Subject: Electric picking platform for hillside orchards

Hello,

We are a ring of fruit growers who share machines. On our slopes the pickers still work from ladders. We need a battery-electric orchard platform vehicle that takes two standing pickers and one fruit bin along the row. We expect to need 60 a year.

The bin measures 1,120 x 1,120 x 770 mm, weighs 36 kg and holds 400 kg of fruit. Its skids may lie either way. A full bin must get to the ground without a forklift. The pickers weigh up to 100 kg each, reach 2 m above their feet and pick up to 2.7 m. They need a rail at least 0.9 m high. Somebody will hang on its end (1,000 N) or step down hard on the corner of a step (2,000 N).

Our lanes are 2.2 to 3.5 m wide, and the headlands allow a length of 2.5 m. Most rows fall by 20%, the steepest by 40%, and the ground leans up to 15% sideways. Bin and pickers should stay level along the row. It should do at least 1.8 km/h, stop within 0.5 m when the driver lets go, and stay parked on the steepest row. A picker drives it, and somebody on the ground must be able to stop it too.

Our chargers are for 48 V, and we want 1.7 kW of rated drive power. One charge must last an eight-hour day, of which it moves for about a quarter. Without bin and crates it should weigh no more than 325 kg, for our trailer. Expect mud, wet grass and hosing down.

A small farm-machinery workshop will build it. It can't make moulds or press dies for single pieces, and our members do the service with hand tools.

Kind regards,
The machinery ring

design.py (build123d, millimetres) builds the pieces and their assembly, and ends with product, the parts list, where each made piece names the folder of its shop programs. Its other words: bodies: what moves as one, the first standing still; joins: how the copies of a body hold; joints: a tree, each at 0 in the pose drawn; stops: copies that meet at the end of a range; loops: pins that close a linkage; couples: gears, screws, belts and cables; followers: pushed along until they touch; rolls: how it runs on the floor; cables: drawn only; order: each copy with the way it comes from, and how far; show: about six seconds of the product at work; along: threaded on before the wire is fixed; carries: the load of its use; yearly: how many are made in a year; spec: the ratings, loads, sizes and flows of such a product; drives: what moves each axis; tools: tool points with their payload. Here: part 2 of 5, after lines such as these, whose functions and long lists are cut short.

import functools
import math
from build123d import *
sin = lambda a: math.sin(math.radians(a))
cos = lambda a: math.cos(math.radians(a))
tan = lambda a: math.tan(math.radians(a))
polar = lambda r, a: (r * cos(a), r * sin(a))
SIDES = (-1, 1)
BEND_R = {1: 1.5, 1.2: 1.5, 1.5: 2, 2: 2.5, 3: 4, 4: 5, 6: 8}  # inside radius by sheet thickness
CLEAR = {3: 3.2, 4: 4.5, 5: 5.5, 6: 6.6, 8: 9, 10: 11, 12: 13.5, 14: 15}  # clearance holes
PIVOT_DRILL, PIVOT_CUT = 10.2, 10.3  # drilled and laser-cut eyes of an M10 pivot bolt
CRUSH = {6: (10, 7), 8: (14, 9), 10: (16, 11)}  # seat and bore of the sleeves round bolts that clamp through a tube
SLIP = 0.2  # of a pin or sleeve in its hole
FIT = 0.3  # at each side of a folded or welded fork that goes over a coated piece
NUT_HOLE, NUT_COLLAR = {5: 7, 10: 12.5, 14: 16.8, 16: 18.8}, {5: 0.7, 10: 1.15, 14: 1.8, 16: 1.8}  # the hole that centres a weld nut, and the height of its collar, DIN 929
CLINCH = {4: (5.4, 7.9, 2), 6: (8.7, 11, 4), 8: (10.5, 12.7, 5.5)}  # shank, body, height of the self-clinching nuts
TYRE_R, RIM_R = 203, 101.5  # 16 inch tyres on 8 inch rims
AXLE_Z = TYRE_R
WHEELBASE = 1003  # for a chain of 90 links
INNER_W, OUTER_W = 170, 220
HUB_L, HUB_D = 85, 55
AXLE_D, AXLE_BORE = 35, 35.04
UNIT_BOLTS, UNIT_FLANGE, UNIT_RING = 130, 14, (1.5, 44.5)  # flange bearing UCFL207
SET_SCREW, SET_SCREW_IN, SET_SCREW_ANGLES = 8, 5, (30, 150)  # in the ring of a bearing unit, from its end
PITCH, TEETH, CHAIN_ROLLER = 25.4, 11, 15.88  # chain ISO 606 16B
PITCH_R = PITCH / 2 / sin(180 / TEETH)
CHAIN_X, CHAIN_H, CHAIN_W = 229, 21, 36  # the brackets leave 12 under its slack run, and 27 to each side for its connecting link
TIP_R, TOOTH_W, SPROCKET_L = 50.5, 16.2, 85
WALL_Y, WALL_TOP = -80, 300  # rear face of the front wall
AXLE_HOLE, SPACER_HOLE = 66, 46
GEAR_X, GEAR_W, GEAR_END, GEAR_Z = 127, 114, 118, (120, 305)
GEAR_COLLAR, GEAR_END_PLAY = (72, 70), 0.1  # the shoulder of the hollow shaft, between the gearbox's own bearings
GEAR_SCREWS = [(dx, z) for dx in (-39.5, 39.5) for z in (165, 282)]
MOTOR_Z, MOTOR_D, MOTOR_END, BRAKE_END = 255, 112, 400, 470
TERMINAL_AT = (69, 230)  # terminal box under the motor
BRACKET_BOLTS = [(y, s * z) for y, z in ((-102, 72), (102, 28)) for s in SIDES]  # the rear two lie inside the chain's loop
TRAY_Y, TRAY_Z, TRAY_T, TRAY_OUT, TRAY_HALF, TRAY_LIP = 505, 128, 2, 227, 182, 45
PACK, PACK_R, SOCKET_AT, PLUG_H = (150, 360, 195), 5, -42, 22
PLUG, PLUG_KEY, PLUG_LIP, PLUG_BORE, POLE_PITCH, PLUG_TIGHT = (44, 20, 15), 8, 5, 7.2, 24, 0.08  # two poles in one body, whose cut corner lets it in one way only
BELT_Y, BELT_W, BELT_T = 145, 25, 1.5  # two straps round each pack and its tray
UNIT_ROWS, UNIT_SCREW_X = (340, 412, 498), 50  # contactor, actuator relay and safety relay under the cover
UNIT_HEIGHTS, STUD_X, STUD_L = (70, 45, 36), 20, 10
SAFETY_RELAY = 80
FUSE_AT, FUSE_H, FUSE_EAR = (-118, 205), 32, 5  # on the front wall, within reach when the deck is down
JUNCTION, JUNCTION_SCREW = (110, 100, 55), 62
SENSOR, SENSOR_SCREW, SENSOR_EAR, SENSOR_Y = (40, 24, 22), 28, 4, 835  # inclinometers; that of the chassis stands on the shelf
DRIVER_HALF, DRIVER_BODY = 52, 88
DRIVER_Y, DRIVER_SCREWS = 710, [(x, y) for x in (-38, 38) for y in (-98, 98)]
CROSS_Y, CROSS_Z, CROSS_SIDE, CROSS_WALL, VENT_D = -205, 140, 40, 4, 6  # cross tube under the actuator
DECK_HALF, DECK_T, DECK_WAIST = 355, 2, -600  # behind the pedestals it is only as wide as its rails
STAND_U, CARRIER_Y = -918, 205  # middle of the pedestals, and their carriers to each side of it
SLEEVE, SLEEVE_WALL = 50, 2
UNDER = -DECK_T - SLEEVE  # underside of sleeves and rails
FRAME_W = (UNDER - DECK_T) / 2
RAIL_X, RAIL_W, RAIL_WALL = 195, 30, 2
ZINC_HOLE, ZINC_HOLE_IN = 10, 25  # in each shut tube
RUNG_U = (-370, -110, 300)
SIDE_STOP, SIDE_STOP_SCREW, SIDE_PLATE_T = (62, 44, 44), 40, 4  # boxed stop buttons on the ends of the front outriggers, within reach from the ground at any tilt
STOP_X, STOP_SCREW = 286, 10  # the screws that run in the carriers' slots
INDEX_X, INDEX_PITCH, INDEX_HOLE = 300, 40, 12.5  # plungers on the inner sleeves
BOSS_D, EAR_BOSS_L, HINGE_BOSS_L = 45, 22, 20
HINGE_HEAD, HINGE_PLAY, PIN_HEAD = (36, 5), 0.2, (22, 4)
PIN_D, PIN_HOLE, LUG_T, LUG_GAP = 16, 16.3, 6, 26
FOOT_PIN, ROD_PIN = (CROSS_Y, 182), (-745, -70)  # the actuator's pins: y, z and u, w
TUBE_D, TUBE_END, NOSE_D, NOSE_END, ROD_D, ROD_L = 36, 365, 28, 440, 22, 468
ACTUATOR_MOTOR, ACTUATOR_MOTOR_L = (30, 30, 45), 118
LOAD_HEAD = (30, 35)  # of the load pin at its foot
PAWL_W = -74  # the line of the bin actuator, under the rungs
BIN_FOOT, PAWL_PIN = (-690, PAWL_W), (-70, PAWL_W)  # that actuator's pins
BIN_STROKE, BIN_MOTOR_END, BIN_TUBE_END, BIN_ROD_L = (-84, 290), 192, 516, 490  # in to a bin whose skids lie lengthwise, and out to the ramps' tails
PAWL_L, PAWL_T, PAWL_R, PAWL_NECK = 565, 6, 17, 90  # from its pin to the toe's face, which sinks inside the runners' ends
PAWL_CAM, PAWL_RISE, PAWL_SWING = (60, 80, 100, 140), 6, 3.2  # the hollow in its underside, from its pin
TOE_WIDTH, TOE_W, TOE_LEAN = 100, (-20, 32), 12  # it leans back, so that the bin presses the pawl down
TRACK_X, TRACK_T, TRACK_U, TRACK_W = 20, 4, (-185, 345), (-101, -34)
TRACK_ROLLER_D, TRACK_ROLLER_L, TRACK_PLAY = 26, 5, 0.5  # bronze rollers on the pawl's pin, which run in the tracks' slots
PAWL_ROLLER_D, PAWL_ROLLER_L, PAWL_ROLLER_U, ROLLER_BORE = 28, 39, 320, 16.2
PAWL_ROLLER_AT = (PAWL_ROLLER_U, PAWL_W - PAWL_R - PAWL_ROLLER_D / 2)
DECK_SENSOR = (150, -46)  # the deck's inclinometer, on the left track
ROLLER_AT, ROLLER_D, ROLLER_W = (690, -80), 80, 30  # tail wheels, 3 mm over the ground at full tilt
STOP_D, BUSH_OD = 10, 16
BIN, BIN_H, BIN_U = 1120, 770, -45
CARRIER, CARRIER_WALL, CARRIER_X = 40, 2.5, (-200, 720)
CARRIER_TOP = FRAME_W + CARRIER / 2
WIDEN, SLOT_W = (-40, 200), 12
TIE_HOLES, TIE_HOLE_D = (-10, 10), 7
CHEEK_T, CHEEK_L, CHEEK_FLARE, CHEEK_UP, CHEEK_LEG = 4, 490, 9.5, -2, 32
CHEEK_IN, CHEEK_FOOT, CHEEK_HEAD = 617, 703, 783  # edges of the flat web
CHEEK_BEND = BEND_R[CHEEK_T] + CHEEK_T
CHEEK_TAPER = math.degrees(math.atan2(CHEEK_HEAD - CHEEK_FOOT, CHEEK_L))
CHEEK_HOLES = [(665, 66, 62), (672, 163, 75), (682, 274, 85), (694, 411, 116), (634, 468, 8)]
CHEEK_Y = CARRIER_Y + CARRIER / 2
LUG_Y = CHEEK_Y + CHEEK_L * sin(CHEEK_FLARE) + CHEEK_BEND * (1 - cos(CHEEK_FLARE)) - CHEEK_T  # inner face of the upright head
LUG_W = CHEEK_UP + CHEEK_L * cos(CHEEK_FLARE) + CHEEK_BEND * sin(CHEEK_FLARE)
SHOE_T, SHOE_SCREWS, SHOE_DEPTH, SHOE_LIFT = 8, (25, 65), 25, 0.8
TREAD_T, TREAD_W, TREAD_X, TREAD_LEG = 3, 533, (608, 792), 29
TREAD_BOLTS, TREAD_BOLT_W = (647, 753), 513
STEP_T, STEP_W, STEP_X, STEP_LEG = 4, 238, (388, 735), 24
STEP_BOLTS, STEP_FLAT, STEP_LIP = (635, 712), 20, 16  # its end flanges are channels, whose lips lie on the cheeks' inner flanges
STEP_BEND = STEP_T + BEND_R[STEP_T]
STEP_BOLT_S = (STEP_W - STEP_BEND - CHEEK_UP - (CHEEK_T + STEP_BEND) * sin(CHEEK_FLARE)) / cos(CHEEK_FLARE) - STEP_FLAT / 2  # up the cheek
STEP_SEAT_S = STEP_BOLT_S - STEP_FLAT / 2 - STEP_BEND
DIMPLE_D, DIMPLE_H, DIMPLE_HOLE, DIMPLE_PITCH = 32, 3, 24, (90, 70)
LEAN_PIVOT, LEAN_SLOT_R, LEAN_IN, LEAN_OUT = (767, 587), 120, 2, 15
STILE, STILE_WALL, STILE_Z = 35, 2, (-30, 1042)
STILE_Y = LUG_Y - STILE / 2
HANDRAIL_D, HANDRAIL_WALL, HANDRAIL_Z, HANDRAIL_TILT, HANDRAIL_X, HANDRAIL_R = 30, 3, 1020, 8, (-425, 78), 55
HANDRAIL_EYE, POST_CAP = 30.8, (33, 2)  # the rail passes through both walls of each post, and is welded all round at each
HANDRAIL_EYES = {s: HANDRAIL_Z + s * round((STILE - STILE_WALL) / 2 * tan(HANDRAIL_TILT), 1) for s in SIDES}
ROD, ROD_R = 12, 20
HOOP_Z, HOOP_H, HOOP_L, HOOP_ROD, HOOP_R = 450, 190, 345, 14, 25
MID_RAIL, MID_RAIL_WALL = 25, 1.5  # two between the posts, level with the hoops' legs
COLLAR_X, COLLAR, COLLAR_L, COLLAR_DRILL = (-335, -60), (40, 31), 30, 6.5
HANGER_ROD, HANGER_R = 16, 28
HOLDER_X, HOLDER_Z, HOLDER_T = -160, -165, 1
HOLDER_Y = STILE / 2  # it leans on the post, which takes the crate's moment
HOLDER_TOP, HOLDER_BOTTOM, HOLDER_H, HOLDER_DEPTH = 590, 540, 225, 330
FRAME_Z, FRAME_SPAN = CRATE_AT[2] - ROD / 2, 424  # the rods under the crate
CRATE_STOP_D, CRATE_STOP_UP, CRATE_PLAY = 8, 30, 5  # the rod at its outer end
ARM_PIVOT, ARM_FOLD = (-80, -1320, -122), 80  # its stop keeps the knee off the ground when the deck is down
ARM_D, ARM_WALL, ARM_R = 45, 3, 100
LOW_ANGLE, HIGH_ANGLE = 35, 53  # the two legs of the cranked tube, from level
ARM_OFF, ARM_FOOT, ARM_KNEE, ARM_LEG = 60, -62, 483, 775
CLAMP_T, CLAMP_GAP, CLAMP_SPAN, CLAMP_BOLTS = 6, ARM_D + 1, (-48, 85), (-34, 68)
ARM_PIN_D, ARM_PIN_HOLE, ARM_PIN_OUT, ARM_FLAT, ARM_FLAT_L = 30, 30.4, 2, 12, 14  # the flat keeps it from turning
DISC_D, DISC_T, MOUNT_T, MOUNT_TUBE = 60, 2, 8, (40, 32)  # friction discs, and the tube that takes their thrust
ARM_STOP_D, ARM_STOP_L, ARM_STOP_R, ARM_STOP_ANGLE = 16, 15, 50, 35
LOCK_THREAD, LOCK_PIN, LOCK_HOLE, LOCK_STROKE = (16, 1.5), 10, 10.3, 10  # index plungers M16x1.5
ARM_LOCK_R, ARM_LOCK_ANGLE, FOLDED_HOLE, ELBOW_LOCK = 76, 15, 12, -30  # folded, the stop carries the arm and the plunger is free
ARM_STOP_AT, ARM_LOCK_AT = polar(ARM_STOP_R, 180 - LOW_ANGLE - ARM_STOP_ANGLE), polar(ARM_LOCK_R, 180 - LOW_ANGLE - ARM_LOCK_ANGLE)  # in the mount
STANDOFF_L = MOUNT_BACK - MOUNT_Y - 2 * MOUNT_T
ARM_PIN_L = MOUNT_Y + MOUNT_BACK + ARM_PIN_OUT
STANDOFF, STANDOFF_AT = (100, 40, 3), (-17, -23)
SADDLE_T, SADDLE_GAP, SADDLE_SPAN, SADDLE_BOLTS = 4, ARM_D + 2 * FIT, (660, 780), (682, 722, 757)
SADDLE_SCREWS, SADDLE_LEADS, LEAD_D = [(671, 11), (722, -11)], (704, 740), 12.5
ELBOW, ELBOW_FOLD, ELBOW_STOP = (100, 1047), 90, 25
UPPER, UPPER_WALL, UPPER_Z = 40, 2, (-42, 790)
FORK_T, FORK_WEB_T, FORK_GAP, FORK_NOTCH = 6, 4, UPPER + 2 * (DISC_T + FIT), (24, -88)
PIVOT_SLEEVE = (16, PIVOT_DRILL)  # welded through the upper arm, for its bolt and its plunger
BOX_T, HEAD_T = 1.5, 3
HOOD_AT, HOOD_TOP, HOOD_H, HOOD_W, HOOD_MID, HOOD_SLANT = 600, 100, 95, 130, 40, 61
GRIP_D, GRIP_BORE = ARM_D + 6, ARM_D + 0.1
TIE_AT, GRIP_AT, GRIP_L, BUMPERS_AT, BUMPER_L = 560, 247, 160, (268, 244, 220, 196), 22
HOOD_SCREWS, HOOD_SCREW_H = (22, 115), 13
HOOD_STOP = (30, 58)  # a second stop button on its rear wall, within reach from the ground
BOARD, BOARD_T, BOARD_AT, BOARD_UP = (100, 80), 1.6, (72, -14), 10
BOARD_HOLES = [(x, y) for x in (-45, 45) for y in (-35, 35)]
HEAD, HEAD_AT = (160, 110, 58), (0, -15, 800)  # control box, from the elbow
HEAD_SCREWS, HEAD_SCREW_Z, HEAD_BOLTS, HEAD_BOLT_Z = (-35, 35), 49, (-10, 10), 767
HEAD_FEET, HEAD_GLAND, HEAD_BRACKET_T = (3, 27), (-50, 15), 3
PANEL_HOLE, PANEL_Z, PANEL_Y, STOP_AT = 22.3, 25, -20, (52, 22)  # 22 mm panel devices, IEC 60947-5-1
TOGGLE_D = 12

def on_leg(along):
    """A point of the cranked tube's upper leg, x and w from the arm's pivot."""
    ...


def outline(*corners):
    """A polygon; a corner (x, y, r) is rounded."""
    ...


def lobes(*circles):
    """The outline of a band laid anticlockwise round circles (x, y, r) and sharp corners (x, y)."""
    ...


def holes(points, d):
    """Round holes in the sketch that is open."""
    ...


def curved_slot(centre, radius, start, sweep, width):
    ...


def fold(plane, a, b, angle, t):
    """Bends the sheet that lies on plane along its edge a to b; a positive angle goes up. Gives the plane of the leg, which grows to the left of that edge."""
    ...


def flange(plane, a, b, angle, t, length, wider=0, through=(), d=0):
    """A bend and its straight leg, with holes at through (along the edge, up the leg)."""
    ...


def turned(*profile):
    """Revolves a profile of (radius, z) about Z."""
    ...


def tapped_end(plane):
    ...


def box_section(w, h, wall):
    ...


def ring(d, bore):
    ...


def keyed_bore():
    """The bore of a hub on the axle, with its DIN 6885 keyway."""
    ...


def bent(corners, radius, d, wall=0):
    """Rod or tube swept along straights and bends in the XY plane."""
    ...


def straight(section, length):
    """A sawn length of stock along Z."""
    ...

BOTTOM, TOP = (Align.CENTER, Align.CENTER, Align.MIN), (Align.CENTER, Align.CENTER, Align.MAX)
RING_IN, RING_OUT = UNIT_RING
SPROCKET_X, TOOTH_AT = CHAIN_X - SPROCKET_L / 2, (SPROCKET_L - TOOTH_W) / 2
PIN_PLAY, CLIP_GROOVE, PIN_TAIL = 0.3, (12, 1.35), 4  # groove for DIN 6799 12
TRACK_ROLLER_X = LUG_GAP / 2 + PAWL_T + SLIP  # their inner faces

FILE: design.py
PIN_GRIP, PAWL_GRIP = LUG_GAP + 2 * LUG_T + PIN_PLAY, 2 * (TRACK_ROLLER_X + TRACK_ROLLER_L) + PIN_PLAY


def clip_pin(grip, head, t):
    r, (root, w), end = PIN_D / 2, CLIP_GROOVE, grip + CLIP_GROOVE[1] + PIN_TAIL
    with BuildPart() as pin:
        turned((0, -t), (head / 2, -t), (head / 2, 0), (r, 0), (r, grip), (root / 2, grip), (root / 2, grip + w), (r, grip + w), (r, end - 1), (r - 1, end), (0, end))
    return pin.part


def make_actuator_pin():
    return clip_pin(PIN_GRIP, *PIN_HEAD)


def make_pawl_pin():
    return clip_pin(PAWL_GRIP, *PIN_HEAD)


def make_stop_pin():
    return straight(ring(ARM_STOP_D, 0), ARM_STOP_L)


def make_pawl():
    """From its pin. It lies on its roller, close under the rungs, and can sink only at the end of the stroke, where the hollow comes over the roller."""
    r, (a, b, c, d), low, high = PAWL_R, PAWL_CAM, TOE_W[0] - PAWL_W, -DECK_T - 1 - PAWL_W
    seat = [(PAWL_L + (w + PAWL_W) * tan(TOE_LEAN), w) for w in (low, high)]
    with BuildPart() as pawl:
        with BuildSketch():
            add(outline((0, -r), (a, -r), (b, PAWL_RISE - r), (c, PAWL_RISE - r), (d, -r), (PAWL_L - PAWL_NECK + 10, -r, 30), *seat,
                        (PAWL_L - 15, high, 10), (PAWL_L - PAWL_NECK, r, 30), (0, r)))
            Circle(r)
            holes([(0, 0)], PIN_HOLE)
        extrude(amount=PAWL_T)
    return pawl.part


def make_pawl_toe():
    x, (low, high) = TOE_WIDTH / 2, TOE_W
    with BuildPart() as toe:
        extrude(outline((-LUG_GAP, low, 4), (LUG_GAP, low, 4), (x, 0, 6), (x, high, 8), (-x, high, 8), (-x, 0, 6)), PAWL_T)
    return toe.part


def make_pawl_track():
    """It hangs on two rungs. Its slot guides the rod's end, and its tail carries the pawl's roller."""
    (a, b), (low, high), (u, w) = TRACK_U, TRACK_W, PAWL_ROLLER_AT
    with BuildPart() as track:
        with BuildSketch():
            add(outline((a, low, 12), (u - 60, low, 30), (u - 15, w - 18, 15), (b, w - 18, 15), (b, high, 6), (a, high, 12)))
            with Locations(*[(rung, FRAME_W) for rung in RUNG_U[1:]]):
                Rectangle(RAIL_W + FIT, SLEEVE, mode=Mode.SUBTRACT)
            with Locations((PAWL_PIN[0] + sum(BIN_STROKE) / 2, PAWL_W)):
                SlotCenterToCenter(BIN_STROKE[1] - BIN_STROKE[0] + 6, TRACK_ROLLER_D + TRACK_PLAY, mode=Mode.SUBTRACT)
            holes([PAWL_ROLLER_AT], PIN_HOLE)
            holes([(DECK_SENSOR[0] + s * SENSOR_SCREW, DECK_SENSOR[1]) for s in SIDES], 5)  # tapped M5
        extrude(amount=TRACK_T)
    return track.part


def make_track_roller():
    return straight(ring(TRACK_ROLLER_D, ROLLER_BORE), TRACK_ROLLER_L)


def make_pawl_roller():
    return straight(ring(PAWL_ROLLER_D, ROLLER_BORE), PAWL_ROLLER_L)


def make_roller_arm():
    u, w = ROLLER_AT
    with BuildPart() as arm:
        with BuildSketch():
            add(lobes((u - 50, FRAME_W + 12), (u - 50, UNDER), (u, w, 15), (u + 20, UNDER), (u + 20, FRAME_W + 12)))
            holes([ROLLER_AT], PIVOT_CUT)
        extrude(amount=LUG_T)
    return arm.part


def make_roller_sleeve():
    return straight(ring(BUSH_OD, PIVOT_DRILL), ROLLER_W + 1)


def mount_outline():
    return lobes((-90, -ARM_PIVOT[2]), (-90, 62), (0, 0, 36), (56, 62), (56, -ARM_PIVOT[2]))


def make_arm_mount():
    with BuildPart() as mount:
        with BuildSketch():
            add(mount_outline())
            holes([(0, 0)], ARM_PIN_HOLE)
            holes([ARM_STOP_AT], ARM_STOP_D + SLIP)
            holes([ARM_LOCK_AT], NUT_HOLE[LOCK_THREAD[0]])
        extrude(amount=MOUNT_T)
    return mount.part


def make_rear_mount():
    with BuildPart() as mount:
        with BuildSketch():
            add(mount_outline())
            holes([(0, 0)], ARM_PIN_HOLE)
            with Locations((0, ARM_FLAT + SLIP)):
                Rectangle(ARM_PIN_D, ARM_PIN_D / 2, align=(Align.CENTER, Align.MIN))  # the pin's flat bears here
        extrude(amount=MOUNT_T)
    return mount.part


def make_arm_pin():
    r = ARM_PIN_D / 2
    with BuildPart() as pin:
        turned((0, 0), (r - 1, 0), (r, 1), (r, ARM_PIN_L - 1), (r - 1, ARM_PIN_L), (0, ARM_PIN_L))
        tapped_end(Plane.XY.offset(ARM_PIN_L))
        tapped_end(Plane((0, 0, 0), z_dir=(0, 0, -1)))
        with Locations((0, ARM_FLAT)):
            Box(ARM_PIN_D, r, ARM_FLAT_L, align=(Align.CENTER, Align.MIN, Align.MIN), mode=Mode.SUBTRACT)
    return pin.part


def make_mount_tube():
    return straight(ring(*MOUNT_TUBE), STANDOFF_L)


STANDOFF_HOLES = [(-30, ZINC_HOLE_IN), (30, STANDOFF_L - ZINC_HOLE_IN)]


def make_arm_standoff():
    with BuildPart() as tube:
        extrude(box_section(*STANDOFF), STANDOFF_L)
        with Locations(Plane.XZ.offset(STANDOFF[1] / 2)):
            with Locations(*STANDOFF_HOLES):
                Hole(ZINC_HOLE / 2, 5)
    return tube.part


# ================================================================ pedestals
SLOT_Z, SLOT_L = STOP_X - CARRIER_X[0] - sum(WIDEN) / 2, WIDEN[1] - WIDEN[0] + STOP_SCREW
INDEX_Z = [INDEX_X - CARRIER_X[0] - width for width in range(WIDEN[0], WIDEN[1] + 1, INDEX_PITCH)]


@functools.cache
def make_carrier():
    """Along Z, mitred at its outer end."""
    end = CARRIER_X[1] - CARRIER_X[0] - CARRIER / 2
    with BuildPart() as tube:
        extrude(box_section(CARRIER, CARRIER, CARRIER_WALL), end + CARRIER)
        split(bisect_by=Plane((0, 0, end), z_dir=(1, 0, -1)))
        with BuildSketch(Plane.XZ.offset(CARRIER / 2)):
            with Locations((0, SLOT_Z)):
                SlotOverall(SLOT_L, SLOT_W, rotation=90)  # the stop screw ends its travel both ways
        extrude(amount=-CARRIER_WALL, mode=Mode.SUBTRACT)
    return tube.part


def make_carrier_b():
    with BuildPart() as tube:
        add(make_carrier())
        mirror(about=Plane.XZ, mode=Mode.REPLACE)
        with Locations(*[Plane((-CARRIER / 2, 0, z), z_dir=(-1, 0, 0)) for z in INDEX_Z]):
            Hole(INDEX_HOLE / 2, CARRIER_WALL + 1)  # for the plunger
    return tube.part


def make_carrier_tie():
    with BuildPart() as tube:
        extrude(box_section(CARRIER, CARRIER, CARRIER_WALL), CARRIER_Y + CARRIER, both=True)
        for s in SIDES:
            split(bisect_by=Plane((0, 0, s * CARRIER_Y), z_dir=(1, 0, -s)))
        with Locations(*[Plane((x, CARRIER / 2, 0), z_dir=(0, 1, 0)) for x in TIE_HOLES]):
            Hole(TIE_HOLE_D / 2, CARRIER_WALL + 1)  # drains
    return tube.part


def make_cheek_shoe():
    """x up along the cheek, y from its outer face."""
    foot = lambda y: -(CHEEK_UP - CARRIER_TOP + y * sin(CHEEK_FLARE)) / cos(CHEEK_FLARE)
    near, far, top = SHOE_DEPTH - 14, SHOE_DEPTH + 14, SHOE_SCREWS[1] + 15
    with BuildPart() as shoe:
        with BuildSketch():
            add(outline((foot(near), near), (top, near, 6), (top, far, 6), (foot(far), far)))
            holes([(x, SHOE_DEPTH) for x in SHOE_SCREWS], 8)  # tapped M8
        extrude(amount=SHOE_T / 2, both=True)
    return shoe.part


@functools.cache
def make_cheek_a():
    """The web lies in XY, y up its slope; flanges and head are folded toward +Z."""
    t, side_end, notch = CHEEK_T, CHEEK_L - 10, (STEP_SEAT_S, 245)
    outer_end = (CHEEK_FOOT + side_end * tan(CHEEK_TAPER), side_end)
    screw_y, outer_l = SHOE_DEPTH - CHEEK_BEND, side_end / cos(CHEEK_TAPER)
    with BuildPart() as cheek:
        with BuildSketch():
            add(outline((CHEEK_IN, 0), (CHEEK_FOOT, 0), (CHEEK_HEAD, CHEEK_L), (CHEEK_IN, CHEEK_L)))
            for x, y, d in CHEEK_HOLES:
                holes([(x, y)], d)
            holes([(x, STEP_BOLT_S) for x in STEP_BOLTS], CLEAR[8])
        extrude(amount=t)
        flange(Plane.XY, (CHEEK_IN, 0), (CHEEK_IN, notch[0]), 90, t, CHEEK_LEG, through=[(y, screw_y) for y in SHOE_SCREWS], d=CLEAR[8])
        flange(Plane.XY, (CHEEK_IN, notch[1]), (CHEEK_IN, side_end), 90, t, CHEEK_LEG)
        flange(Plane.XY, outer_end, (CHEEK_FOOT, 0), 90, t, CHEEK_LEG, through=[(outer_l - SHOE_LIFT - y, screw_y) for y in SHOE_SCREWS], d=CLEAR[8])
        head = fold(Plane.XY, (CHEEK_IN, CHEEK_L), (CHEEK_HEAD, CHEEK_L), CHEEK_FLARE, t)
        head = head.shift_origin(head.from_local_coords((-CHEEK_IN, -LUG_W)))
        with BuildSketch(head):
            add(lobes((TREAD_X[0], LUG_W), (TREAD_X[1], LUG_W), (774, 695, 49), (714, TREAD_W), (TREAD_X[0], TREAD_W)))
            holes([(x, TREAD_BOLT_W) for x in TREAD_BOLTS], CLEAR[8])
            holes([LEAN_PIVOT], PIVOT_CUT)
            add(curved_slot(LEAN_PIVOT, LEAN_SLOT_R, 90 - LEAN_OUT, LEAN_OUT + LEAN_IN, 10.4), mode=Mode.SUBTRACT)
        extrude(amount=t)
    return cheek.part


def make_cheek_b():
    with BuildPart() as cheek:
        add(make_cheek_a())
        mirror(about=Plane.XY, mode=Mode.REPLACE)
    return cheek.part


def dimples(columns, rows):
    """Staggered places of the grip holes, about a tread's middle."""
    px, py = DIMPLE_PITCH
    return [((i - (columns - 1 - j % 2) / 2) * px, (j - (rows - 1) / 2) * py) for j in range(rows) for i in range(columns - j % 2)]


def tread(t, half_x, half_y, places, leg, end_angle, end_leg, bolts, hole, lip=0):
    """bolts: x from its middle, and how far down the end flanges; lip: folded inward from these."""
    top, foot = DIMPLE_D / 2, DIMPLE_D / 2 + DIMPLE_H
    with BuildPart() as dimple:
        turned((DIMPLE_HOLE / 2, DIMPLE_H), (top, DIMPLE_H), (foot, 0), (foot, t), (top, t + DIMPLE_H), (DIMPLE_HOLE / 2, t + DIMPLE_H))
    with BuildPart() as plate:
        with BuildSketch():
            Rectangle(2 * half_x, 2 * half_y)
            holes(places, 2 * foot)
        extrude(amount=t)
        with Locations(*places):
            add(dimple.part)
        for s in SIDES:
            end = flange(Plane.XY, (-s * half_x, s * half_y), (s * half_x, s * half_y), -end_angle, t, end_leg, through=[(half_x + s * x, down) for x, down in bolts], d=hole)
            if lip:
                flange(end, (0, end_leg), (2 * half_x, end_leg), -90, t, lip)
            flange(Plane.XY, (s * half_x, s * half_y), (s * half_x, -s * half_y), -90, t, leg)
    return plate.part


TREAD_BEND = TREAD_T + BEND_R[TREAD_T]
TOP_HALF = ((TREAD_X[1] - TREAD_X[0]) / 2 - TREAD_BEND, LUG_Y - TREAD_BEND)
TOP_HOLES = [(x - sum(TREAD_X) / 2, TREAD_W - TREAD_BEND - TREAD_BOLT_W) for x in TREAD_BOLTS]
STEP_HOLES = [(x - sum(STEP_X) / 2, STEP_FLAT / 2) for x in STEP_BOLTS]
TOP_DIMPLES, STEP_DIMPLES = dimples(2, 7), dimples(3, 7)
STEP_HALF = ((STEP_X[1] - STEP_X[0]) / 2 - STEP_BEND,
             CHEEK_Y + (STEP_W - STEP_BEND - CHEEK_UP) * tan(CHEEK_FLARE) - (CHEEK_T + STEP_BEND) / cos(CHEEK_FLARE))


def make_top_tread():
    return tread(TREAD_T, *TOP_HALF, TOP_DIMPLES, TREAD_LEG, 90, TREAD_LEG, TOP_HOLES, CLEAR[8])


def make_inner_step():
    return tread(STEP_T, *STEP_HALF, STEP_DIMPLES, STEP_LEG, 90 + CHEEK_FLARE, STEP_FLAT, STEP_HOLES, CLINCH[8][0], STEP_LIP)


def make_guard_post():
    with BuildPart() as post:
        extrude(Plane.XY.offset(STILE_Z[0]) * box_section(STILE, STILE, STILE_WALL), STILE_Z[1] - STILE_Z[0])
        with Locations(Plane.XZ):
            with Locations((0, 0), (0, LEAN_SLOT_R)):
                Cylinder(CRUSH[10][0] / 2, STILE, mode=Mode.SUBTRACT)
        with Locations(*[Plane((s * STILE / 2, 0, z), z_dir=(s, 0, 0)) for s, z in HANDRAIL_EYES.items()]):
            Hole(HANDRAIL_EYE / 2, 2 * STILE_WALL)
    return post.part


def make_post_cap():
    side, t = POST_CAP
    with BuildPart() as cap:
        with BuildSketch():
            RectangleRounded(side, side, 3)
        extrude(amount=t)
    return cap.part


def crush_sleeve(seat, bore, length):
    """It is welded through a tube, which a bolt then can't squash."""
    return straight(ring(seat - SLIP, bore), length)


def make_post_sleeve():
    return crush_sleeve(*CRUSH[10], STILE)


def make_mid_rail():
    with BuildPart() as rail:
        extrude(box_section(MID_RAIL, MID_RAIL, MID_RAIL_WALL), LUG_Y - STILE, both=True)
        with Locations(Plane.XZ.offset(MID_RAIL / 2)):
            Hole(VENT_D / 2, 4)
    return rail.part


HANDRAIL_PATH = [(HANDRAIL_X[0], -STILE_Y), (HANDRAIL_X[1], -STILE_Y), (HANDRAIL_X[1], STILE_Y), (HANDRAIL_X[0], STILE_Y)]
HANDRAIL_HOLES = [(x, s * STILE_Y) for s in SIDES for x in COLLAR_X]
hoop = lambda depth, width: [(0, -width / 2), (depth, -width / 2), (depth, width / 2), (0, width / 2)]
HOOP_PATH = hoop(HOOP_L, HOOP_H)
HANGER_PATH = hoop(math.hypot(FRAME_Z, HOLDER_Y - HANGER_ROD / 2) - COLLAR[0] / 2, COLLAR_X[1] - COLLAR_X[0])
FRAME_PATH = hoop(HOLDER_DEPTH - 2 * HOLDER_T - ROD / 2, FRAME_SPAN)


def make_handrail():
    with BuildPart() as rail:
        bent(HANDRAIL_PATH, HANDRAIL_R, HANDRAIL_D, HANDRAIL_WALL)
        with Locations(*HANDRAIL_HOLES):
            Cylinder(COLLAR_DRILL / 2, HANDRAIL_D + 2, rotation=(90, 0, 0), mode=Mode.SUBTRACT)  # the crate holder goes on either leg
    return rail.part


def make_knee_hoop():
    with BuildPart() as rod:
        bent(HOOP_PATH, HOOP_R, HOOP_ROD)
    return rod.part


def make_holder_hanger():
    with BuildPart() as rod:
        bent(HANGER_PATH, HANGER_R, HANGER_ROD)
    return rod.part


def make_holder_half():
    bend = HOLDER_T + BEND_R[HOLDER_T]
    top, bottom = (HOLDER_TOP / 2 - bend, 0), (HOLDER_BOTTOM / 2 - bend, -HOLDER_H)
    left = lambda p: (-p[0], p[1])
    with BuildPart() as half:
        extrude(outline(left(bottom), bottom, top, left(top)), HOLDER_T)
        flange(Plane.XY, top, bottom, 90, HOLDER_T, HOLDER_DEPTH / 2 - bend)
        flange(Plane.XY, left(bottom), left(top), 90, HOLDER_T, HOLDER_DEPTH / 2 - bend)
    return half.part


def make_crate_frame():
    with BuildPart() as rod:
        bent(FRAME_PATH, ROD_R, ROD)
    return rod.part


def make_crate_stop():
    return straight(ring(CRATE_STOP_D, 0), HOLDER_DEPTH - 2 * HOLDER_T)


def make_rail_collar():
    with BuildPart() as collar:
        extrude(ring(*COLLAR), COLLAR_L / 2, both=True)
        Cylinder(COLLAR_DRILL / 2, COLLAR[0] + 2, rotation=(0, 90, 0), mode=Mode.SUBTRACT)
    return collar.part


# ================================================================ control arm
ARM_PATH = [(ARM_FOOT, ARM_OFF), (ARM_KNEE, ARM_OFF),
            (ARM_KNEE - ARM_LEG * cos(LOW_ANGLE + HIGH_ANGLE), ARM_OFF + ARM_LEG * sin(LOW_ANGLE + HIGH_ANGLE))]
LEG = Pos(ARM_KNEE, ARM_OFF) * Rot(0, 0, 180 - LOW_ANGLE - HIGH_ANGLE) * Rot(180, 0, 0)  # x along the upper leg, y toward the saddle


def make_cranked_tube():
    """x along its lower leg from the arm's pivot."""
    with BuildPart() as tube:
        bent(ARM_PATH, ARM_R, ARM_D, ARM_WALL)
        with Locations(*[Pos(x, ARM_OFF) * Rot(90, 0, 0) for x in CLAMP_BOLTS]):
            Cylinder(CRUSH[10][0] / 2, ARM_D + 2, mode=Mode.SUBTRACT)
        with Locations(*[LEG * Pos(x, 0) for x in SADDLE_BOLTS]):
            Cylinder(CRUSH[8][0] / 2, ARM_D + 2, mode=Mode.SUBTRACT)
        with Locations(*[LEG * Pos(x, 0) * Rot(-90, 0, 0) for x in SADDLE_LEADS]):
            Cylinder(LEAD_D / 2, ARM_D, align=BOTTOM, mode=Mode.SUBTRACT)  # cables into the hood
    return tube.part


def make_clamp_sleeve():
    return crush_sleeve(*CRUSH[10], ARM_D)


def make_saddle_sleeve():
    return crush_sleeve(*CRUSH[8], ARM_D)


def clamp_side(top, corner=(CLAMP_SPAN[1], 32)):
    a, b = CLAMP_SPAN
    return lobes((a, top), (a, 30), (0, 0, 30), corner, (b, top))


def make_arm_clamp():
    t, (a, b) = CLAMP_T, CLAMP_SPAN
    top, edge = ARM_OFF + ARM_D / 2, CLAMP_GAP / 2 - BEND_R[CLAMP_T]
    back = Plane((0, top + t, 0), (1, 0, 0), (0, -1, 0))
    with BuildPart() as clamp:
        with BuildSketch(back):
            add(outline((a, -edge), (b, -edge), (b, CLAMP_GAP / 2), (a, CLAMP_GAP / 2)))
            holes([(x, 0) for x in CLAMP_BOLTS], CLEAR[10])
        extrude(amount=t)
        fold(back, (b, -edge), (a, -edge), 90, t)
        with BuildSketch(Plane.XY.offset(-CLAMP_GAP / 2 - t)):
            add(clamp_side(top - BEND_R[t]))
            holes([(0, 0)], ARM_PIN_HOLE)
            add(lobes((a + 28, 42, 4), (b - 18, 42, 4), (b - 45, 51, 11), (a + 55, 51, 11)), mode=Mode.SUBTRACT)
        extrude(amount=t)
    return clamp.part


def make_clamp_plate():
    upright, folded = (polar(ARM_LOCK_R, ARM_LOCK_ANGLE + a) for a in (0, ARM_FOLD))
    with BuildPart() as plate:
        with BuildSketch():
            add(clamp_side(ARM_OFF + ARM_D / 2 + CLAMP_T, (*upright, 14)))
            holes([(0, 0)], ARM_PIN_HOLE)
            holes([upright], LOCK_HOLE)
            holes([folded], FOLDED_HOLE)
            add(curved_slot((0, 0), ARM_STOP_R, ARM_STOP_ANGLE, ARM_FOLD, ARM_STOP_D + 0.4), mode=Mode.SUBTRACT)
        extrude(amount=CLAMP_T)
    return plate.part


def make_clamp_boss():
    with BuildPart() as boss:
        extrude(ring(BOSS_D, ARM_PIN_D + SLIP), CLAMP_GAP)
        chamfer(boss.edges().filter_by(GeomType.CIRCLE).group_by(Axis.Z)[-1], 0.5)
    return boss.part


def make_base_disc():
    return straight(ring(DISC_D, ARM_PIN_HOLE), DISC_T)


def make_elbow_disc():
    return straight(ring(32, 10.5), DISC_T)


def make_grip_sleeve():
    return straight(ring(GRIP_D, GRIP_BORE), GRIP_L)


def make_bumper_ring():
    return straight(ring(GRIP_D, GRIP_BORE), BUMPER_L)


def make_elbow_saddle():
    """x along the tube's upper leg from its knee."""
    t, (a, b), edge, down = SADDLE_T, SADDLE_SPAN, SADDLE_GAP / 2 - BEND_R[SADDLE_T], ARM_D / 2 - BEND_R[SADDLE_T]
    back = Plane((0, ARM_D / 2 + t, 0), (1, 0, 0), (0, -1, 0))
    with BuildPart() as saddle:
        with BuildSketch(back):
            add(outline((a, -edge), (b, -edge), (b, edge), (a, edge)))
            holes(SADDLE_SCREWS, 4)  # tapped M4
            holes([(x, 0) for x in SADDLE_LEADS], LEAD_D)
        extrude(amount=t)
        flange(back, (a, edge), (b, edge), 90, t, 40, through=[(x - a, down) for x in SADDLE_BOLTS], d=CLEAR[8])
        flange(back, (b, -edge), (a, -edge), 90, t, 40, through=[(b - x, down) for x in SADDLE_BOLTS], d=CLEAR[8])
    return saddle.part

FORK_FRONT, FORK_ROOT = -SADDLE_GAP / 2 - SADDLE_T - FIT, (-76, -42)


def make_fork_web():
    """x and w from the elbow's axis; one lies on each flange of the saddle."""
    x, (low, high) = FORK_GAP / 2 + FORK_T, FORK_ROOT
    bolts = [(px - ELBOW[0], pw - ELBOW[1]) for px, pw in map(on_leg, SADDLE_BOLTS[1:])]
    with BuildPart() as web:
        with BuildSketch():
            add(lobes((*bolts[0], 15), (x, -112), (x, high), (-x, high), (-x, -104)))
            holes(bolts, CLEAR[8])
            with Locations((0, high)):
                SlotOverall(2 * (high - FORK_NOTCH[1]), FORK_NOTCH[0], rotation=90, mode=Mode.SUBTRACT)  # the cable passes here
        extrude(amount=FORK_WEB_T)
    return web.part


def make_fork_cheek():
    """u and w from the elbow's axis."""
    (low, high), front, back = FORK_ROOT, FORK_FRONT + 5, ELBOW_STOP + 13
    with BuildPart() as cheek:
        with BuildSketch():
            add(outline((FORK_FRONT, low), (-FORK_FRONT, low), (-FORK_FRONT, high + 1), (back, high + 7, 8), (back, -10, 10), (16, 34, 8), (front, 34, 4), (front, -10), (FORK_FRONT, -20)))
            holes([(0, 0)], PIVOT_CUT)
            holes([(ELBOW_STOP, -ELBOW_STOP)], STOP_D + 0.2)
            holes([(0, ELBOW_LOCK)], NUT_HOLE[LOCK_THREAD[0]])
        extrude(amount=FORK_T)
    return cheek.part


def make_elbow_stop():
    return straight(ring(STOP_D, 0), FORK_GAP + 2 * FORK_T)


STRAP_D, STRAP_R = 5, 7.5
STRAP_PATH = hoop(30, FORK_GAP + 2 * FORK_T + STRAP_D)


def make_elbow_strap():
    with BuildPart() as wire:
        bent(STRAP_PATH, STRAP_R, STRAP_D)
    return wire.part


UPPER_HOLES = [(0, 0, PIVOT_SLEEVE[0]), (0, ELBOW_LOCK, PIVOT_SLEEVE[0]), *[(y, HEAD_BOLT_Z, CRUSH[6][0]) for y in HEAD_BOLTS]]  # by their sleeves
UPPER_ENTRY_Z, UPPER_LEAD_Z, UPPER_LEAD_D = 110, 735, 16
UPPER_VENTS = [*[(11, 15 + 225 * k) for k in range(4)], (0, 750)]  # x and z on its front face


def make_upper_arm():
    with BuildPart() as tube:
        extrude(Plane.XY.offset(UPPER_Z[0]) * box_section(UPPER, UPPER, UPPER_WALL), UPPER_Z[1] - UPPER_Z[0])
        for y, z, d in UPPER_HOLES:
            with Locations(Plane.YZ * Pos(y, z)):
                Cylinder(d / 2, UPPER, mode=Mode.SUBTRACT)
        with Locations(Plane((0, UPPER / 2, UPPER_ENTRY_Z), z_dir=(0, 1, 0)), Plane((-UPPER / 2, 0, UPPER_LEAD_Z), z_dir=(-1, 0, 0))):
            Hole(UPPER_LEAD_D / 2, 4)  # the cable comes in on the side to which the arm folds, and leaves under the box
        with Locations(*[Plane((x, -UPPER / 2, z), z_dir=(0, -1, 0)) for x, z in UPPER_VENTS]):
            Hole(VENT_D / 2, 4)
    return tube.part


def make_pivot_sleeve():
    return crush_sleeve(*PIVOT_SLEEVE, UPPER)


def make_head_sleeve():
    return crush_sleeve(*CRUSH[6], UPPER)


BOX_BEND, HEAD_BEND = BOX_T + BEND_R[BOX_T], HEAD_T + BEND_R[HEAD_T]
HOOD_BASE, HOOD_SEAL = (3, 154), (10, 5)  # the seal's width and free thickness


def make_hood_base():
    t, (a, b), y = BOX_T, HOOD_BASE, HOOD_W / 2 - BOX_T - FIT - BOX_BEND
    with BuildPart() as base:
        with BuildSketch():
            add(outline((a, -y), (b, -y), (b, y), (a, y)))
            holes([(x - HOOD_AT, HOOD_MID - z) for x, z in SADDLE_SCREWS], CLEAR[4])
            holes([(x - HOOD_AT, HOOD_MID) for x in SADDLE_LEADS], LEAD_D - 0.5)
            holes([(BOARD_AT[0] + x, BOARD_AT[1] + z) for x, z in BOARD_HOLES], 4.2)
        extrude(amount=t)
        end = HOOD_SCREWS[1] + 15
        flange(Plane.XY, (a, y), (end, y), 90, t, 19, through=[(x - a, HOOD_SCREW_H - BOX_BEND) for x in HOOD_SCREWS], d=CLINCH[4][0])
        flange(Plane.XY, (end, -y), (a, -y), 90, t, 19, through=[(end - x, HOOD_SCREW_H - BOX_BEND) for x in HOOD_SCREWS], d=CLINCH[4][0])
    return base.part


HOOD_SLOPE_L = (HOOD_H - 5.5 - BOX_BEND * (1 - cos(HOOD_SLANT))) / sin(HOOD_SLANT)


def make_hood():
    """Its top lies on z = 0, and its walls hang below. The corner seams are TIG welded shut; the beads aren't drawn"""
    t, y, top = BOX_T, HOOD_W / 2 - BOX_BEND, Plane.XY.offset(-BOX_T)
    foot = HOOD_TOP + 3 + (HOOD_H - BOX_BEND) / tan(HOOD_SLANT)
    with BuildPart() as hood:
        extrude(top * outline((BOX_BEND, -y), (HOOD_TOP, -y), (HOOD_TOP, y), (BOX_BEND, y)), t)
        flange(top, (BOX_BEND, -y), (BOX_BEND, y), -90, t, HOOD_H - BOX_BEND, wider=1.5)
        flange(top, (HOOD_TOP, y), (HOOD_TOP, -y), -HOOD_SLANT, t, HOOD_SLOPE_L, wider=1.5)
        fold(top, (BOX_BEND, y), (HOOD_TOP, y), -90, t)
        fold(top, (HOOD_TOP, -y), (BOX_BEND, -y), -90, t)
        with BuildSketch(Plane.XZ.offset(HOOD_W / 2 - t), Plane.XZ.offset(-HOOD_W / 2)):
            add(outline((0, -BOX_BEND), (0, -HOOD_H), (foot, -HOOD_H), (HOOD_TOP + 3, -BOX_BEND)))
            holes([(x, HOOD_SCREW_H - HOOD_H) for x in HOOD_SCREWS], CLEAR[4])
        extrude(amount=t)
        with Locations(Plane((HOOD_STOP[0], HOOD_W / 2, HOOD_STOP[1] - HOOD_H), z_dir=(0, 1, 0))):
            Hole(PANEL_HOLE / 2, t)
    return hood.part


def make_hood_seal():
    """The hood's upper edge squeezes it by a third."""
    with BuildPart() as seal:
        with BuildSketch():
            Rectangle(HOOD_SEAL[0], HOOD_W - 2 * (BOX_T + FIT))
        extrude(amount=HOOD_SEAL[1])
    return seal.part


def make_control_board():
    with BuildPart() as board:
        with BuildSketch():
            Rectangle(*BOARD)
            holes(BOARD_HOLES, CLEAR[3])
        extrude(amount=BOARD_T)
    return board.part


def make_head_bracket():
    t, x, y = HEAD_BRACKET_T, UPPER / 2 - BEND_R[HEAD_BRACKET_T], 26
    bolts = [(y + v, HEAD_AT[2] - t - BEND_R[t] - HEAD_BOLT_Z) for v in HEAD_BOLTS]
    top = Plane.XY.offset(-t)
    with BuildPart() as bracket:
        with BuildSketch(top):
            Rectangle(2 * x, 2 * y)
            holes([(0, HEAD_AT[1] + v) for v in HEAD_FEET], CLEAR[5])
        extrude(amount=t)
        flange(top, (-x, -y), (-x, y), -90, t, 39, through=bolts, d=CLEAR[6])
        flange(top, (x, y), (x, -y), -90, t, 39, through=bolts, d=CLEAR[6])
    return bracket.part


def make_head_box():
    """The corner seams are TIG welded shut; the beads aren't drawn"""
    t, x, y, leg, wider = HEAD_T, HEAD[0] / 2 - HEAD_BEND, HEAD[1] / 2 - HEAD_BEND, HEAD[2] - HEAD_BEND, BEND_R[HEAD_T] - 0.3
    nuts = [(y + v, HEAD_SCREW_Z - HEAD_BEND) for v in HEAD_SCREWS]
    with BuildPart() as box:
        with BuildSketch():
            Rectangle(2 * x, 2 * y)
            holes([(0, v) for v in HEAD_FEET], CLEAR[5])
            holes([HEAD_GLAND], 16.2)
        extrude(amount=t)
        flange(Plane.XY, (x, -y), (-x, -y), 90, t, leg, wider)
        flange(Plane.XY, (-x, y), (x, y), 90, t, leg, wider)
        left = flange(Plane.XY, (-x, -y), (-x, y), 90, t, leg, wider, through=nuts, d=CLINCH[4][0])
        right = flange(Plane.XY, (x, y), (x, -y), 90, t, leg, wider, through=nuts, d=CLINCH[4][0])
        for wall, along, d in ((left, y + PANEL_Y, PANEL_HOLE), (right, y - PANEL_Y, TOGGLE_D + 0.2)):  # key switch, mode switch
            with Locations(wall * Pos(along, PANEL_Z - HEAD_BEND)):
                Cylinder(d / 2, t, align=BOTTOM, mode=Mode.SUBTRACT)
    return box.part


LID_UP, GASKET_T = 2, 3  # the lid squeezes its gasket by a third


def make_head_lid():
    t, x, y = BOX_T, HEAD[0] / 2 - BEND_R[BOX_T], HEAD[1] / 2 - BEND_R[BOX_T] + 0.3
    screws = [(y + v, HEAD[2] + LID_UP - BEND_R[t] - HEAD_SCREW_Z) for v in HEAD_SCREWS]
    with BuildPart() as lid:
        with BuildSketch():
            Rectangle(2 * x, 2 * y)
            holes([(0, 0), STOP_AT], PANEL_HOLE)
        extrude(amount=t)
        for s in SIDES:
            flange(Plane.XY, (-s * x, s * y), (s * x, s * y), -90, t, 8, wider=1.7)
            flange(Plane.XY, (s * x, s * y), (s * x, -s * y), -90, t, 16, wider=1.7, through=screws, d=CLEAR[4])
    return lid.part


def make_lid_gasket():
    with BuildPart() as gasket:
        with BuildSketch():
            Rectangle(HEAD[0] - 2, HEAD[1] - 2)
            RectangleRounded(HEAD[0] - 18, HEAD[1] - 18, 4, mode=Mode.SUBTRACT)
        extrude(amount=GASKET_T)
    return gasket.part


# ================================================================ bought units
def tyre(width, count, bar, reach):
    """A tractor tyre about Z: count lugs a side, each bar degrees wide and slanting over reach degrees."""
    w, bead, crown = width / 2, width / 2 - 22, TYRE_R - 17
    both = lambda half: [*half, *[(c[0], -c[1], *c[2:]) for c in half[::-1]]]
    stations = [(0, -4, TYRE_R), (reach * 0.6, w * 0.5, TYRE_R - 1), (reach * 0.92, w - 12, TYRE_R - 7), (reach, w, TYRE_R - 17)]  # angle, z, radius
    roots = [(0, -5, crown - 8), (reach * 0.6, w * 0.5, crown - 12), (reach, w - 8, crown - 30), (reach, w, crown - 26)]
    with BuildPart() as lug:
        ConvexPolyhedron([(r * sin(a + da), r * cos(a + da), z) for row, grow in ((stations, 0), (roots, 1)) for a, z, r in row for da in (-grow, bar + grow)])
    with BuildPart() as carcass:
        outer = [(RIM_R, bead), (115, bead), (132, w - 3, 20), (crown - 17, w - 3), (crown - 6, w - 17), (crown, w * 0.4)]
        inner = [(RIM_R, bead - 11), (119, bead - 11), (136, w - 14), (150, w - 14), (166, w * 0.4)]
        turned(*both(outer), *both(inner)[::-1])
    pair = [lug.part, lug.part.mirror(Plane.XY).rotate(Axis.Z, 180 / count)]
    return carcass.part.fuse(*[one.rotate(Axis.Z, 360 * k / count) for k in range(count) for one in pair])


def rim(width):
    bead, r, t = width / 2 - 22, RIM_R, 2.5
    half = [(r - 12, 18), (r, 30), (r, bead), (r + 12, bead), (r + 12, bead + t), (r - t, bead + t), (r - t, 31), (r - 14, 19), (r - 14, t), (HUB_D / 2, t), (HUB_D / 2, HUB_L / 2), (10, HUB_L / 2)]
    with BuildPart() as piece:
        turned(*half, *[(x, -z) for x, z in half[::-1]])
        extrude(keyed_bore(), HUB_L, both=True, mode=Mode.SUBTRACT)
    return piece.part


def make_inner_tyre():
    return tyre(INNER_W, 18, 5, 19)


def make_outer_tyre():
    return tyre(OUTER_W, 10, 6, 32)


def make_inner_rim():
    return rim(INNER_W)


def make_outer_rim():
    return rim(OUTER_W)


def make_bearing_housing():
    with BuildPart() as housing:
        with BuildSketch():
            add(lobes((-UNIT_BOLTS / 2, 0, 15.5), (0, -1, 44), (UNIT_BOLTS / 2, 0, 15.5), (0, 1, 44)))
            holes([(s * UNIT_BOLTS / 2, 0) for s in SIDES], 16)
        extrude(amount=UNIT_FLANGE)
        Cylinder(43, 34, align=BOTTOM)
        Cylinder(23.55, 34, align=BOTTOM, mode=Mode.SUBTRACT)
        Cylinder(AXLE_HOLE / 2, 4, align=BOTTOM, mode=Mode.SUBTRACT)
    return housing.part


RING_D, RING_L = 47, RING_OUT - RING_IN
SET_SCREW_SEATS = [Plane((*polar(RING_D / 2, a), RING_L - SET_SCREW_IN), z_dir=(*polar(1, a), 0)) for a in SET_SCREW_ANGLES]


def make_bearing_ring():
    return straight(ring(RING_D, AXLE_BORE), RING_L)


def make_locking_ring():
    """The ring of an inner rear bearing, which only its set screws hold on the axle."""
    with BuildPart() as piece:
        add(make_bearing_ring())
        with Locations(*SET_SCREW_SEATS):
            Hole(SET_SCREW / 2, RING_D / 4)
    return piece.part


def make_sprocket():
    with BuildPart() as sprocket:
        with BuildSketch(Plane.XY.offset(TOOTH_AT)):
            Circle(TIP_R)
            with PolarLocations(PITCH_R, TEETH):
                add(lobes((0, 0, CHAIN_ROLLER / 2 + 0.1), (12, -12), (12, 12)), mode=Mode.SUBTRACT)
        extrude(amount=TOOTH_W)
        Cylinder(HUB_D / 2, SPROCKET_L, align=BOTTOM)
        extrude(keyed_bore(), SPROCKET_L, mode=Mode.SUBTRACT)
    return sprocket.part


def make_chain():
    with BuildPart() as chain:
        with BuildSketch():
            with Locations((WHEELBASE / 2, 0)):
                SlotCenterToCenter(WHEELBASE, 2 * PITCH_R + CHAIN_H)
                SlotCenterToCenter(WHEELBASE, 2 * PITCH_R - CHAIN_H, mode=Mode.SUBTRACT)
        extrude(amount=CHAIN_W / 2, both=True)
        with Locations((0, 0), (WHEELBASE, 0)):
            Cylinder(TIP_R + 0.05, TOOTH_W + 0.6, mode=Mode.SUBTRACT)
        with Locations((WHEELBASE / 2, 0)), GridLocations(PITCH, 1, 34, 1):
            Box(PITCH - CHAIN_ROLLER, 3 * PITCH_R, TOOTH_W + 0.6, mode=Mode.SUBTRACT)
    return chain.part


GEAR_TAPS = [(8, (dx, WALL_Y, z - AXLE_Z), (0, -1, 0)) for dx, z in GEAR_SCREWS] + [(10, (s * GEAR_W / 2, y, z), (s, 0, 0)) for y, z in BRACKET_BOLTS if y > 0 for s in SIDES]


def make_gearbox():
    """About its output axis X."""
    low, high = (z - AXLE_Z for z in GEAR_Z)
    with BuildPart() as case:
        extrude(Plane.YZ * outline((WALL_Y, low, 25), (GEAR_END, low, 8), (GEAR_END, high - 14), (WALL_Y + 22, high - 8, 20), (WALL_Y, high - 8, 4)), GEAR_W / 2, both=True)
        with BuildSketch(Plane.XZ.offset(-GEAR_END)):
            with Locations((0, MOTOR_Z - AXLE_Z)):
                Circle(MOTOR_D / 2 - 4)
        extrude(amount=90)
        with Locations(Plane.YZ):
            Cylinder(HUB_D / 2 + 0.05, GEAR_W, mode=Mode.SUBTRACT)
            Cylinder(GEAR_COLLAR[0] / 2 + 1, GEAR_COLLAR[1] + GEAR_END_PLAY, mode=Mode.SUBTRACT)
        with Locations(*[Plane.YZ.offset(s * GEAR_W / 2) for s in SIDES]):
            Cylinder(AXLE_HOLE / 2, 6, mode=Mode.SUBTRACT)
        for d, p, out in GEAR_TAPS:
            with Locations(Plane(p, z_dir=out)):
                Hole(d / 2, 22)
    return case.part


def make_gear_output():
    with BuildPart() as shaft:
        Cylinder(HUB_D / 2, GEAR_W - 2 * RING_IN)
        Cylinder(GEAR_COLLAR[0] / 2, GEAR_COLLAR[1])
        extrude(keyed_bore(), GEAR_W, both=True, mode=Mode.SUBTRACT)
    return shaft.part


def make_motor():
    r, end = MOTOR_D / 2, MOTOR_END - GEAR_END
    with BuildPart() as motor:
        turned((0, 0), (r, 0), (r, 14), (r - 2, 14), (r - 2, end - 45), (r, end - 45), (r, end, 6), (0, end))
        with Locations((0, TERMINAL_AT[0] - 4, TERMINAL_AT[1])):
            Box(50, 32, 60)
    return motor.part


def make_brake():
    with BuildPart() as brake:
        turned((0, 0), (48, 0), (48, BRAKE_END - MOTOR_END - 8, 8), (14, BRAKE_END - MOTOR_END - 8), (14, BRAKE_END - MOTOR_END), (0, BRAKE_END - MOTOR_END))
    return brake.part


EYE_W = LUG_GAP - 1


def make_actuator_body():
    """From its foot pin along Z; its motor lies across."""
    with BuildPart() as body:
        extrude(Plane.YZ * lobes((0, 0, 15), (15, 30), (-15, 30)), EYE_W / 2, both=True)
        extrude(Plane.YZ * outline((-22, 26, 4), (45, 26, 12), (45, 64), (-22, 64, 4)), 30, both=True)
        with Locations((0, 0, 30)):
            Cylinder(TUBE_D / 2, TUBE_END - 30, align=BOTTOM)
            Cylinder(NOSE_D / 2, NOSE_END - 30, align=BOTTOM)  # rod guide and wiper
        with Locations((0, -34, 95)):
            Box(66, 36, 56)  # end switches
        motor = outline((0, 0), (16, 0), (16, 4), (28, 4), (28, ACTUATOR_MOTOR_L - 6, 6), (12, ACTUATOR_MOTOR_L - 6), (12, ACTUATOR_MOTOR_L), (0, ACTUATOR_MOTOR_L))
        revolve(Plane(ACTUATOR_MOTOR, (0, 0, 1), (0, 1, 0)) * motor, Axis(ACTUATOR_MOTOR, (1, 0, 0)))
        with Locations((0, 0, 45)):
            Cylinder(ROD_D / 2 + 0.05, NOSE_END, align=BOTTOM, mode=Mode.SUBTRACT)
        with Locations(Plane.YZ):
            Cylinder(PIN_D / 2 + 0.05, 40, mode=Mode.SUBTRACT)
    return body.part


def eye_rod(length):
    with BuildPart() as rod:
        Cylinder(ROD_D / 2, length, align=TOP)
        with Locations(Plane.YZ):
            Cylinder(16, EYE_W)
            Cylinder(PIN_D / 2 + 0.05, EYE_W, mode=Mode.SUBTRACT)
    return rod.part


def make_actuator_rod():
    return eye_rod(ROD_L)


def make_bin_actuator():
    """From its foot pin along Z; its motor lies beside the tube, toward the deck sheet."""
    with BuildPart() as body:
        extrude(Plane.YZ * lobes((0, 0, 15), (15, 34), (-15, 34)), EYE_W / 2, both=True)
        with BuildSketch(Plane.XY.offset(32)):
            with Locations((0, -22)):
                SlotOverall(94, 52, rotation=90)
        extrude(amount=40)  # gears, end switches and controller
        with Locations((0, 0, 32)):
            Cylinder(TUBE_D / 2, BIN_TUBE_END - 32, align=BOTTOM)
        with Locations((0, -44, 32)):
            Cylinder(23, BIN_MOTOR_END - 32, align=BOTTOM)
        with Locations((0, 0, 44)):
            Cylinder(ROD_D / 2 + 0.05, BIN_TUBE_END, align=BOTTOM, mode=Mode.SUBTRACT)
        with Locations(Plane.YZ):
            Cylinder(PIN_D / 2 + 0.05, 40, mode=Mode.SUBTRACT)
    return body.part


def make_bin_rod():
    return eye_rod(BIN_ROD_L)


def make_load_pin():
    """The tab of its head stands on the cross tube, and keeps its gauges in line with the load."""
    (d, length), drop = LOAD_HEAD, FOOT_PIN[1] - CROSS_Z - CROSS_SIDE / 2 - FIT
    with BuildPart() as pin:
        add(clip_pin(PIN_GRIP, d, length))
        with Locations((0, 0, -length)):
            Box(d - 6, drop, length - 8, align=(Align.CENTER, Align.MIN, Align.MIN))
    return pin.part


def make_inclinometer():
    with BuildPart() as unit:
        with BuildSketch():
            SlotOverall(2 * SENSOR_SCREW + 16, 16)
            holes([(s * SENSOR_SCREW, 0) for s in SIDES], CLEAR[5])
        extrude(amount=SENSOR_EAR)
        with BuildSketch():
            RectangleRounded(*SENSOR[:2], 3)
        extrude(amount=SENSOR[2])
    return unit.part


def make_side_stop():
    """A stop button in a box of its own."""
    x, y, z = SIDE_STOP
    with BuildPart() as unit:
        with BuildSketch():
            SlotOverall(2 * SIDE_STOP_SCREW + 16, 16)
            holes([(s * SIDE_STOP_SCREW, 0) for s in SIDES], CLEAR[5])
        extrude(amount=SENSOR_EAR)
        with BuildSketch():
            RectangleRounded(x, y, 6)
        extrude(amount=z)
        turned((0, z - 4), (8, z - 4), (8, z + 6), (19, z + 6), (19, z + 16, 8), (0, z + 18))
    return unit.part


def plug_outline(more):
    x, y = (PLUG[0] + more) / 2, (PLUG[1] + more) / 2
    return outline((-x, -y), (x, -y), (x, y - PLUG_KEY), (x - PLUG_KEY, y), (-x, y))


def make_battery():
    x, y, z = PACK
    with BuildPart() as pack:
        with BuildSketch():
            RectangleRounded(x, y, 8)
        extrude(amount=z)
        fillet(pack.edges().group_by(Axis.Z)[-1], PACK_R)
        extrude(Plane.YZ * outline((-60, z), (-50, z), (-50, z + 20), (50, z + 20), (50, z), (60, z), (60, z + 28, 10), (-60, z + 28, 10)), 9, both=True)
        extrude(Pos(SOCKET_AT, 0, z) * plug_outline(0), -PLUG[2], mode=Mode.SUBTRACT)  # its one socket
    return pack.part


def make_battery_plug():
    """Its hood seals on the pack's top all round the socket."""
    with BuildPart() as plug:
        extrude(plug_outline(PLUG_TIGHT), -PLUG[2])
        with BuildSketch():
            RectangleRounded(PLUG[0] + 2 * PLUG_LIP, PLUG[1] + 2 * PLUG_LIP, PLUG_LIP)
        extrude(amount=PLUG_H)
        with Locations(*[(pole * POLE_PITCH / 2, 0, PLUG_H) for pole in SIDES]):
            Hole(PLUG_BORE / 2)  # a cavity for each lead and its contact
    return plug.part


def make_battery_strap():
    """In the tray's x and z: under its floor, over its lip and round the pack."""
    bend, inner, top = TRAY_T + BEND_R[TRAY_T], TRAY_OUT - PACK[0], TRAY_T + PACK[2]
    corners = [(inner, 0, 0), (TRAY_OUT, bend, bend), (TRAY_OUT + bend, bend + TRAY_LIP, 0), (TRAY_OUT - PACK_R, top - PACK_R, PACK_R), (inner + PACK_R, top - PACK_R, PACK_R)]
    with BuildPart() as strap:
        with BuildSketch():
            add(lobes(*[(x, z, r + BELT_T) for x, z, r in corners]))
            add(lobes(*corners), mode=Mode.SUBTRACT)
        extrude(amount=BELT_W / 2, both=True)
        with Locations((TRAY_OUT - 45, top + 5)):
            Box(45, 10, BELT_W + 7)  # cam buckle
    return strap.part


def make_controller():
    with BuildPart() as unit:
        with BuildSketch():
            RectangleRounded(2 * DRIVER_HALF, 214, 6)
            holes(DRIVER_SCREWS, CLEAR[5])
        extrude(amount=4)
        extrude(Plane.XZ * outline((-DRIVER_HALF, 4), (DRIVER_HALF, 4), (DRIVER_HALF, 52, 10), (0, 66, 150), (-DRIVER_HALF, 52, 10)), DRIVER_BODY, both=True)
    return unit.part


def make_junction_box():
    with BuildPart() as unit:
        with BuildSketch():
            SlotOverall(2 * JUNCTION_SCREW + 20, 24, rotation=90)
            holes([(0, s * JUNCTION_SCREW) for s in SIDES], CLEAR[5])
        extrude(amount=4)
        with BuildSketch():
            RectangleRounded(*JUNCTION[:2], 6)
        extrude(amount=JUNCTION[2])
    return unit.part


def hung(width, length, height, ear=8, hole=5):
    """A unit that hangs by two ears, which are tapped if no other hole is given."""
    with BuildPart() as unit:
        with BuildSketch():
            SlotOverall(2 * UNIT_SCREW_X + 20, 24)
            holes([(s * UNIT_SCREW_X, 0) for s in SIDES], hole)
        extrude(amount=-ear)
        with BuildSketch():
            RectangleRounded(width, length, 6)
        extrude(amount=-height)
        with Locations((-STUD_X, 0, -height), (STUD_X, 0, -height)):
            Cylinder(6, STUD_L, align=TOP)  # terminals
    return unit.part


def make_contactor():
    return hung(70, 56, UNIT_HEIGHTS[0])


def make_actuator_relay():
    return hung(76, 60, UNIT_HEIGHTS[1])


def make_safety_relay():
    return hung(SAFETY_RELAY, SAFETY_RELAY, UNIT_HEIGHTS[2])


def make_fuse_holder():
    return hung(80, 36, FUSE_H, FUSE_EAR, CLEAR[5])


def make_roller():
    r, w, bore = ROLLER_D / 2, ROLLER_W, BUSH_OD / 2 + 0.1
    with BuildPart() as wheel:
        turned((bore, 0), (16, 0), (16, 9), (r - 12, 9), (r - 12, 0), (r, 0, 6), (r, w, 6), (r - 12, w), (r - 12, w - 9), (16, w - 9), (16, w), (bore, w))
    return wheel.part


def make_bin():
    half, post, floor, t = BIN / 2, 128, 120, 6
    wall_at, span = half - 35, BIN - 2 * post
    rows = (200, 267, 350, 417, 500, 567)
    slots = [(s * (x + 19 * k), z) for s in SIDES for x in (92, 243) for k in range(7) for z in rows if z < 450 or x + 19 * k > 160]
    slots += [(19 * k - 47.5, rows[3]) for k in range(6)]
    flutes = [(x + dx, depth) for x in (-100, -50) for dx, depth in ((0, 0), (6, 10), (22, 10), (28, 0))]
    with BuildPart() as side:
        with BuildSketch(Plane.XZ.offset(wall_at - t)):
            with Locations((0, (floor + BIN_H - 15) / 2)):
                Rectangle(span, BIN_H - 15 - floor)
        extrude(amount=t)
        with BuildSketch(Plane.XZ.offset(wall_at)):
            with Locations((0, BIN_H - 19), (0, BIN_H - 65), (0, floor + 4)):
                Rectangle(span, 8)
        extrude(amount=30)
        with BuildSketch(Plane.XZ.offset(wall_at)):
            with Locations(*[(s * (span / 4 + 39), z) for s in SIDES for z in (308, 458)]):
                Rectangle(span / 2 - 78, 5)
            with Locations(*[(108 * k, 660) for k in range(-3, 4)]):
                Rectangle(5, 90)
            with Locations((0, 565)):
                Rectangle(300, 95)
        extrude(amount=8)
        extrude(outline((half - post, -half + 41), (half - post, -half), *[(half + x, depth - half) for x, depth in flutes], (half, -half, 12),
                        *[(half - depth, -half - x) for x, depth in flutes[::-1]], (half, -half + post), (half - 41, -half + post)), BIN_H)
    vents = [Solid.make_box(9, 20, 50, Plane((x - 4.5, -wall_at - 10, z - 25))) for x, z in slots]
    with BuildPart() as piece:
        with PolarLocations(0, 4):
            add(side.part)
        with Locations((0, 0, floor)):
            Box(2 * wall_at - 2, 2 * wall_at - 2, 10, align=BOTTOM)
        with Locations((0, 0), (0, half - 80), (0, 80 - half)):
            Box(BIN - 82, 120, floor, align=BOTTOM)  # three skids across
    return piece.part.cut(*[Rot(0, 0, 90 * k) * vent for k in range(4) for vent in vents])
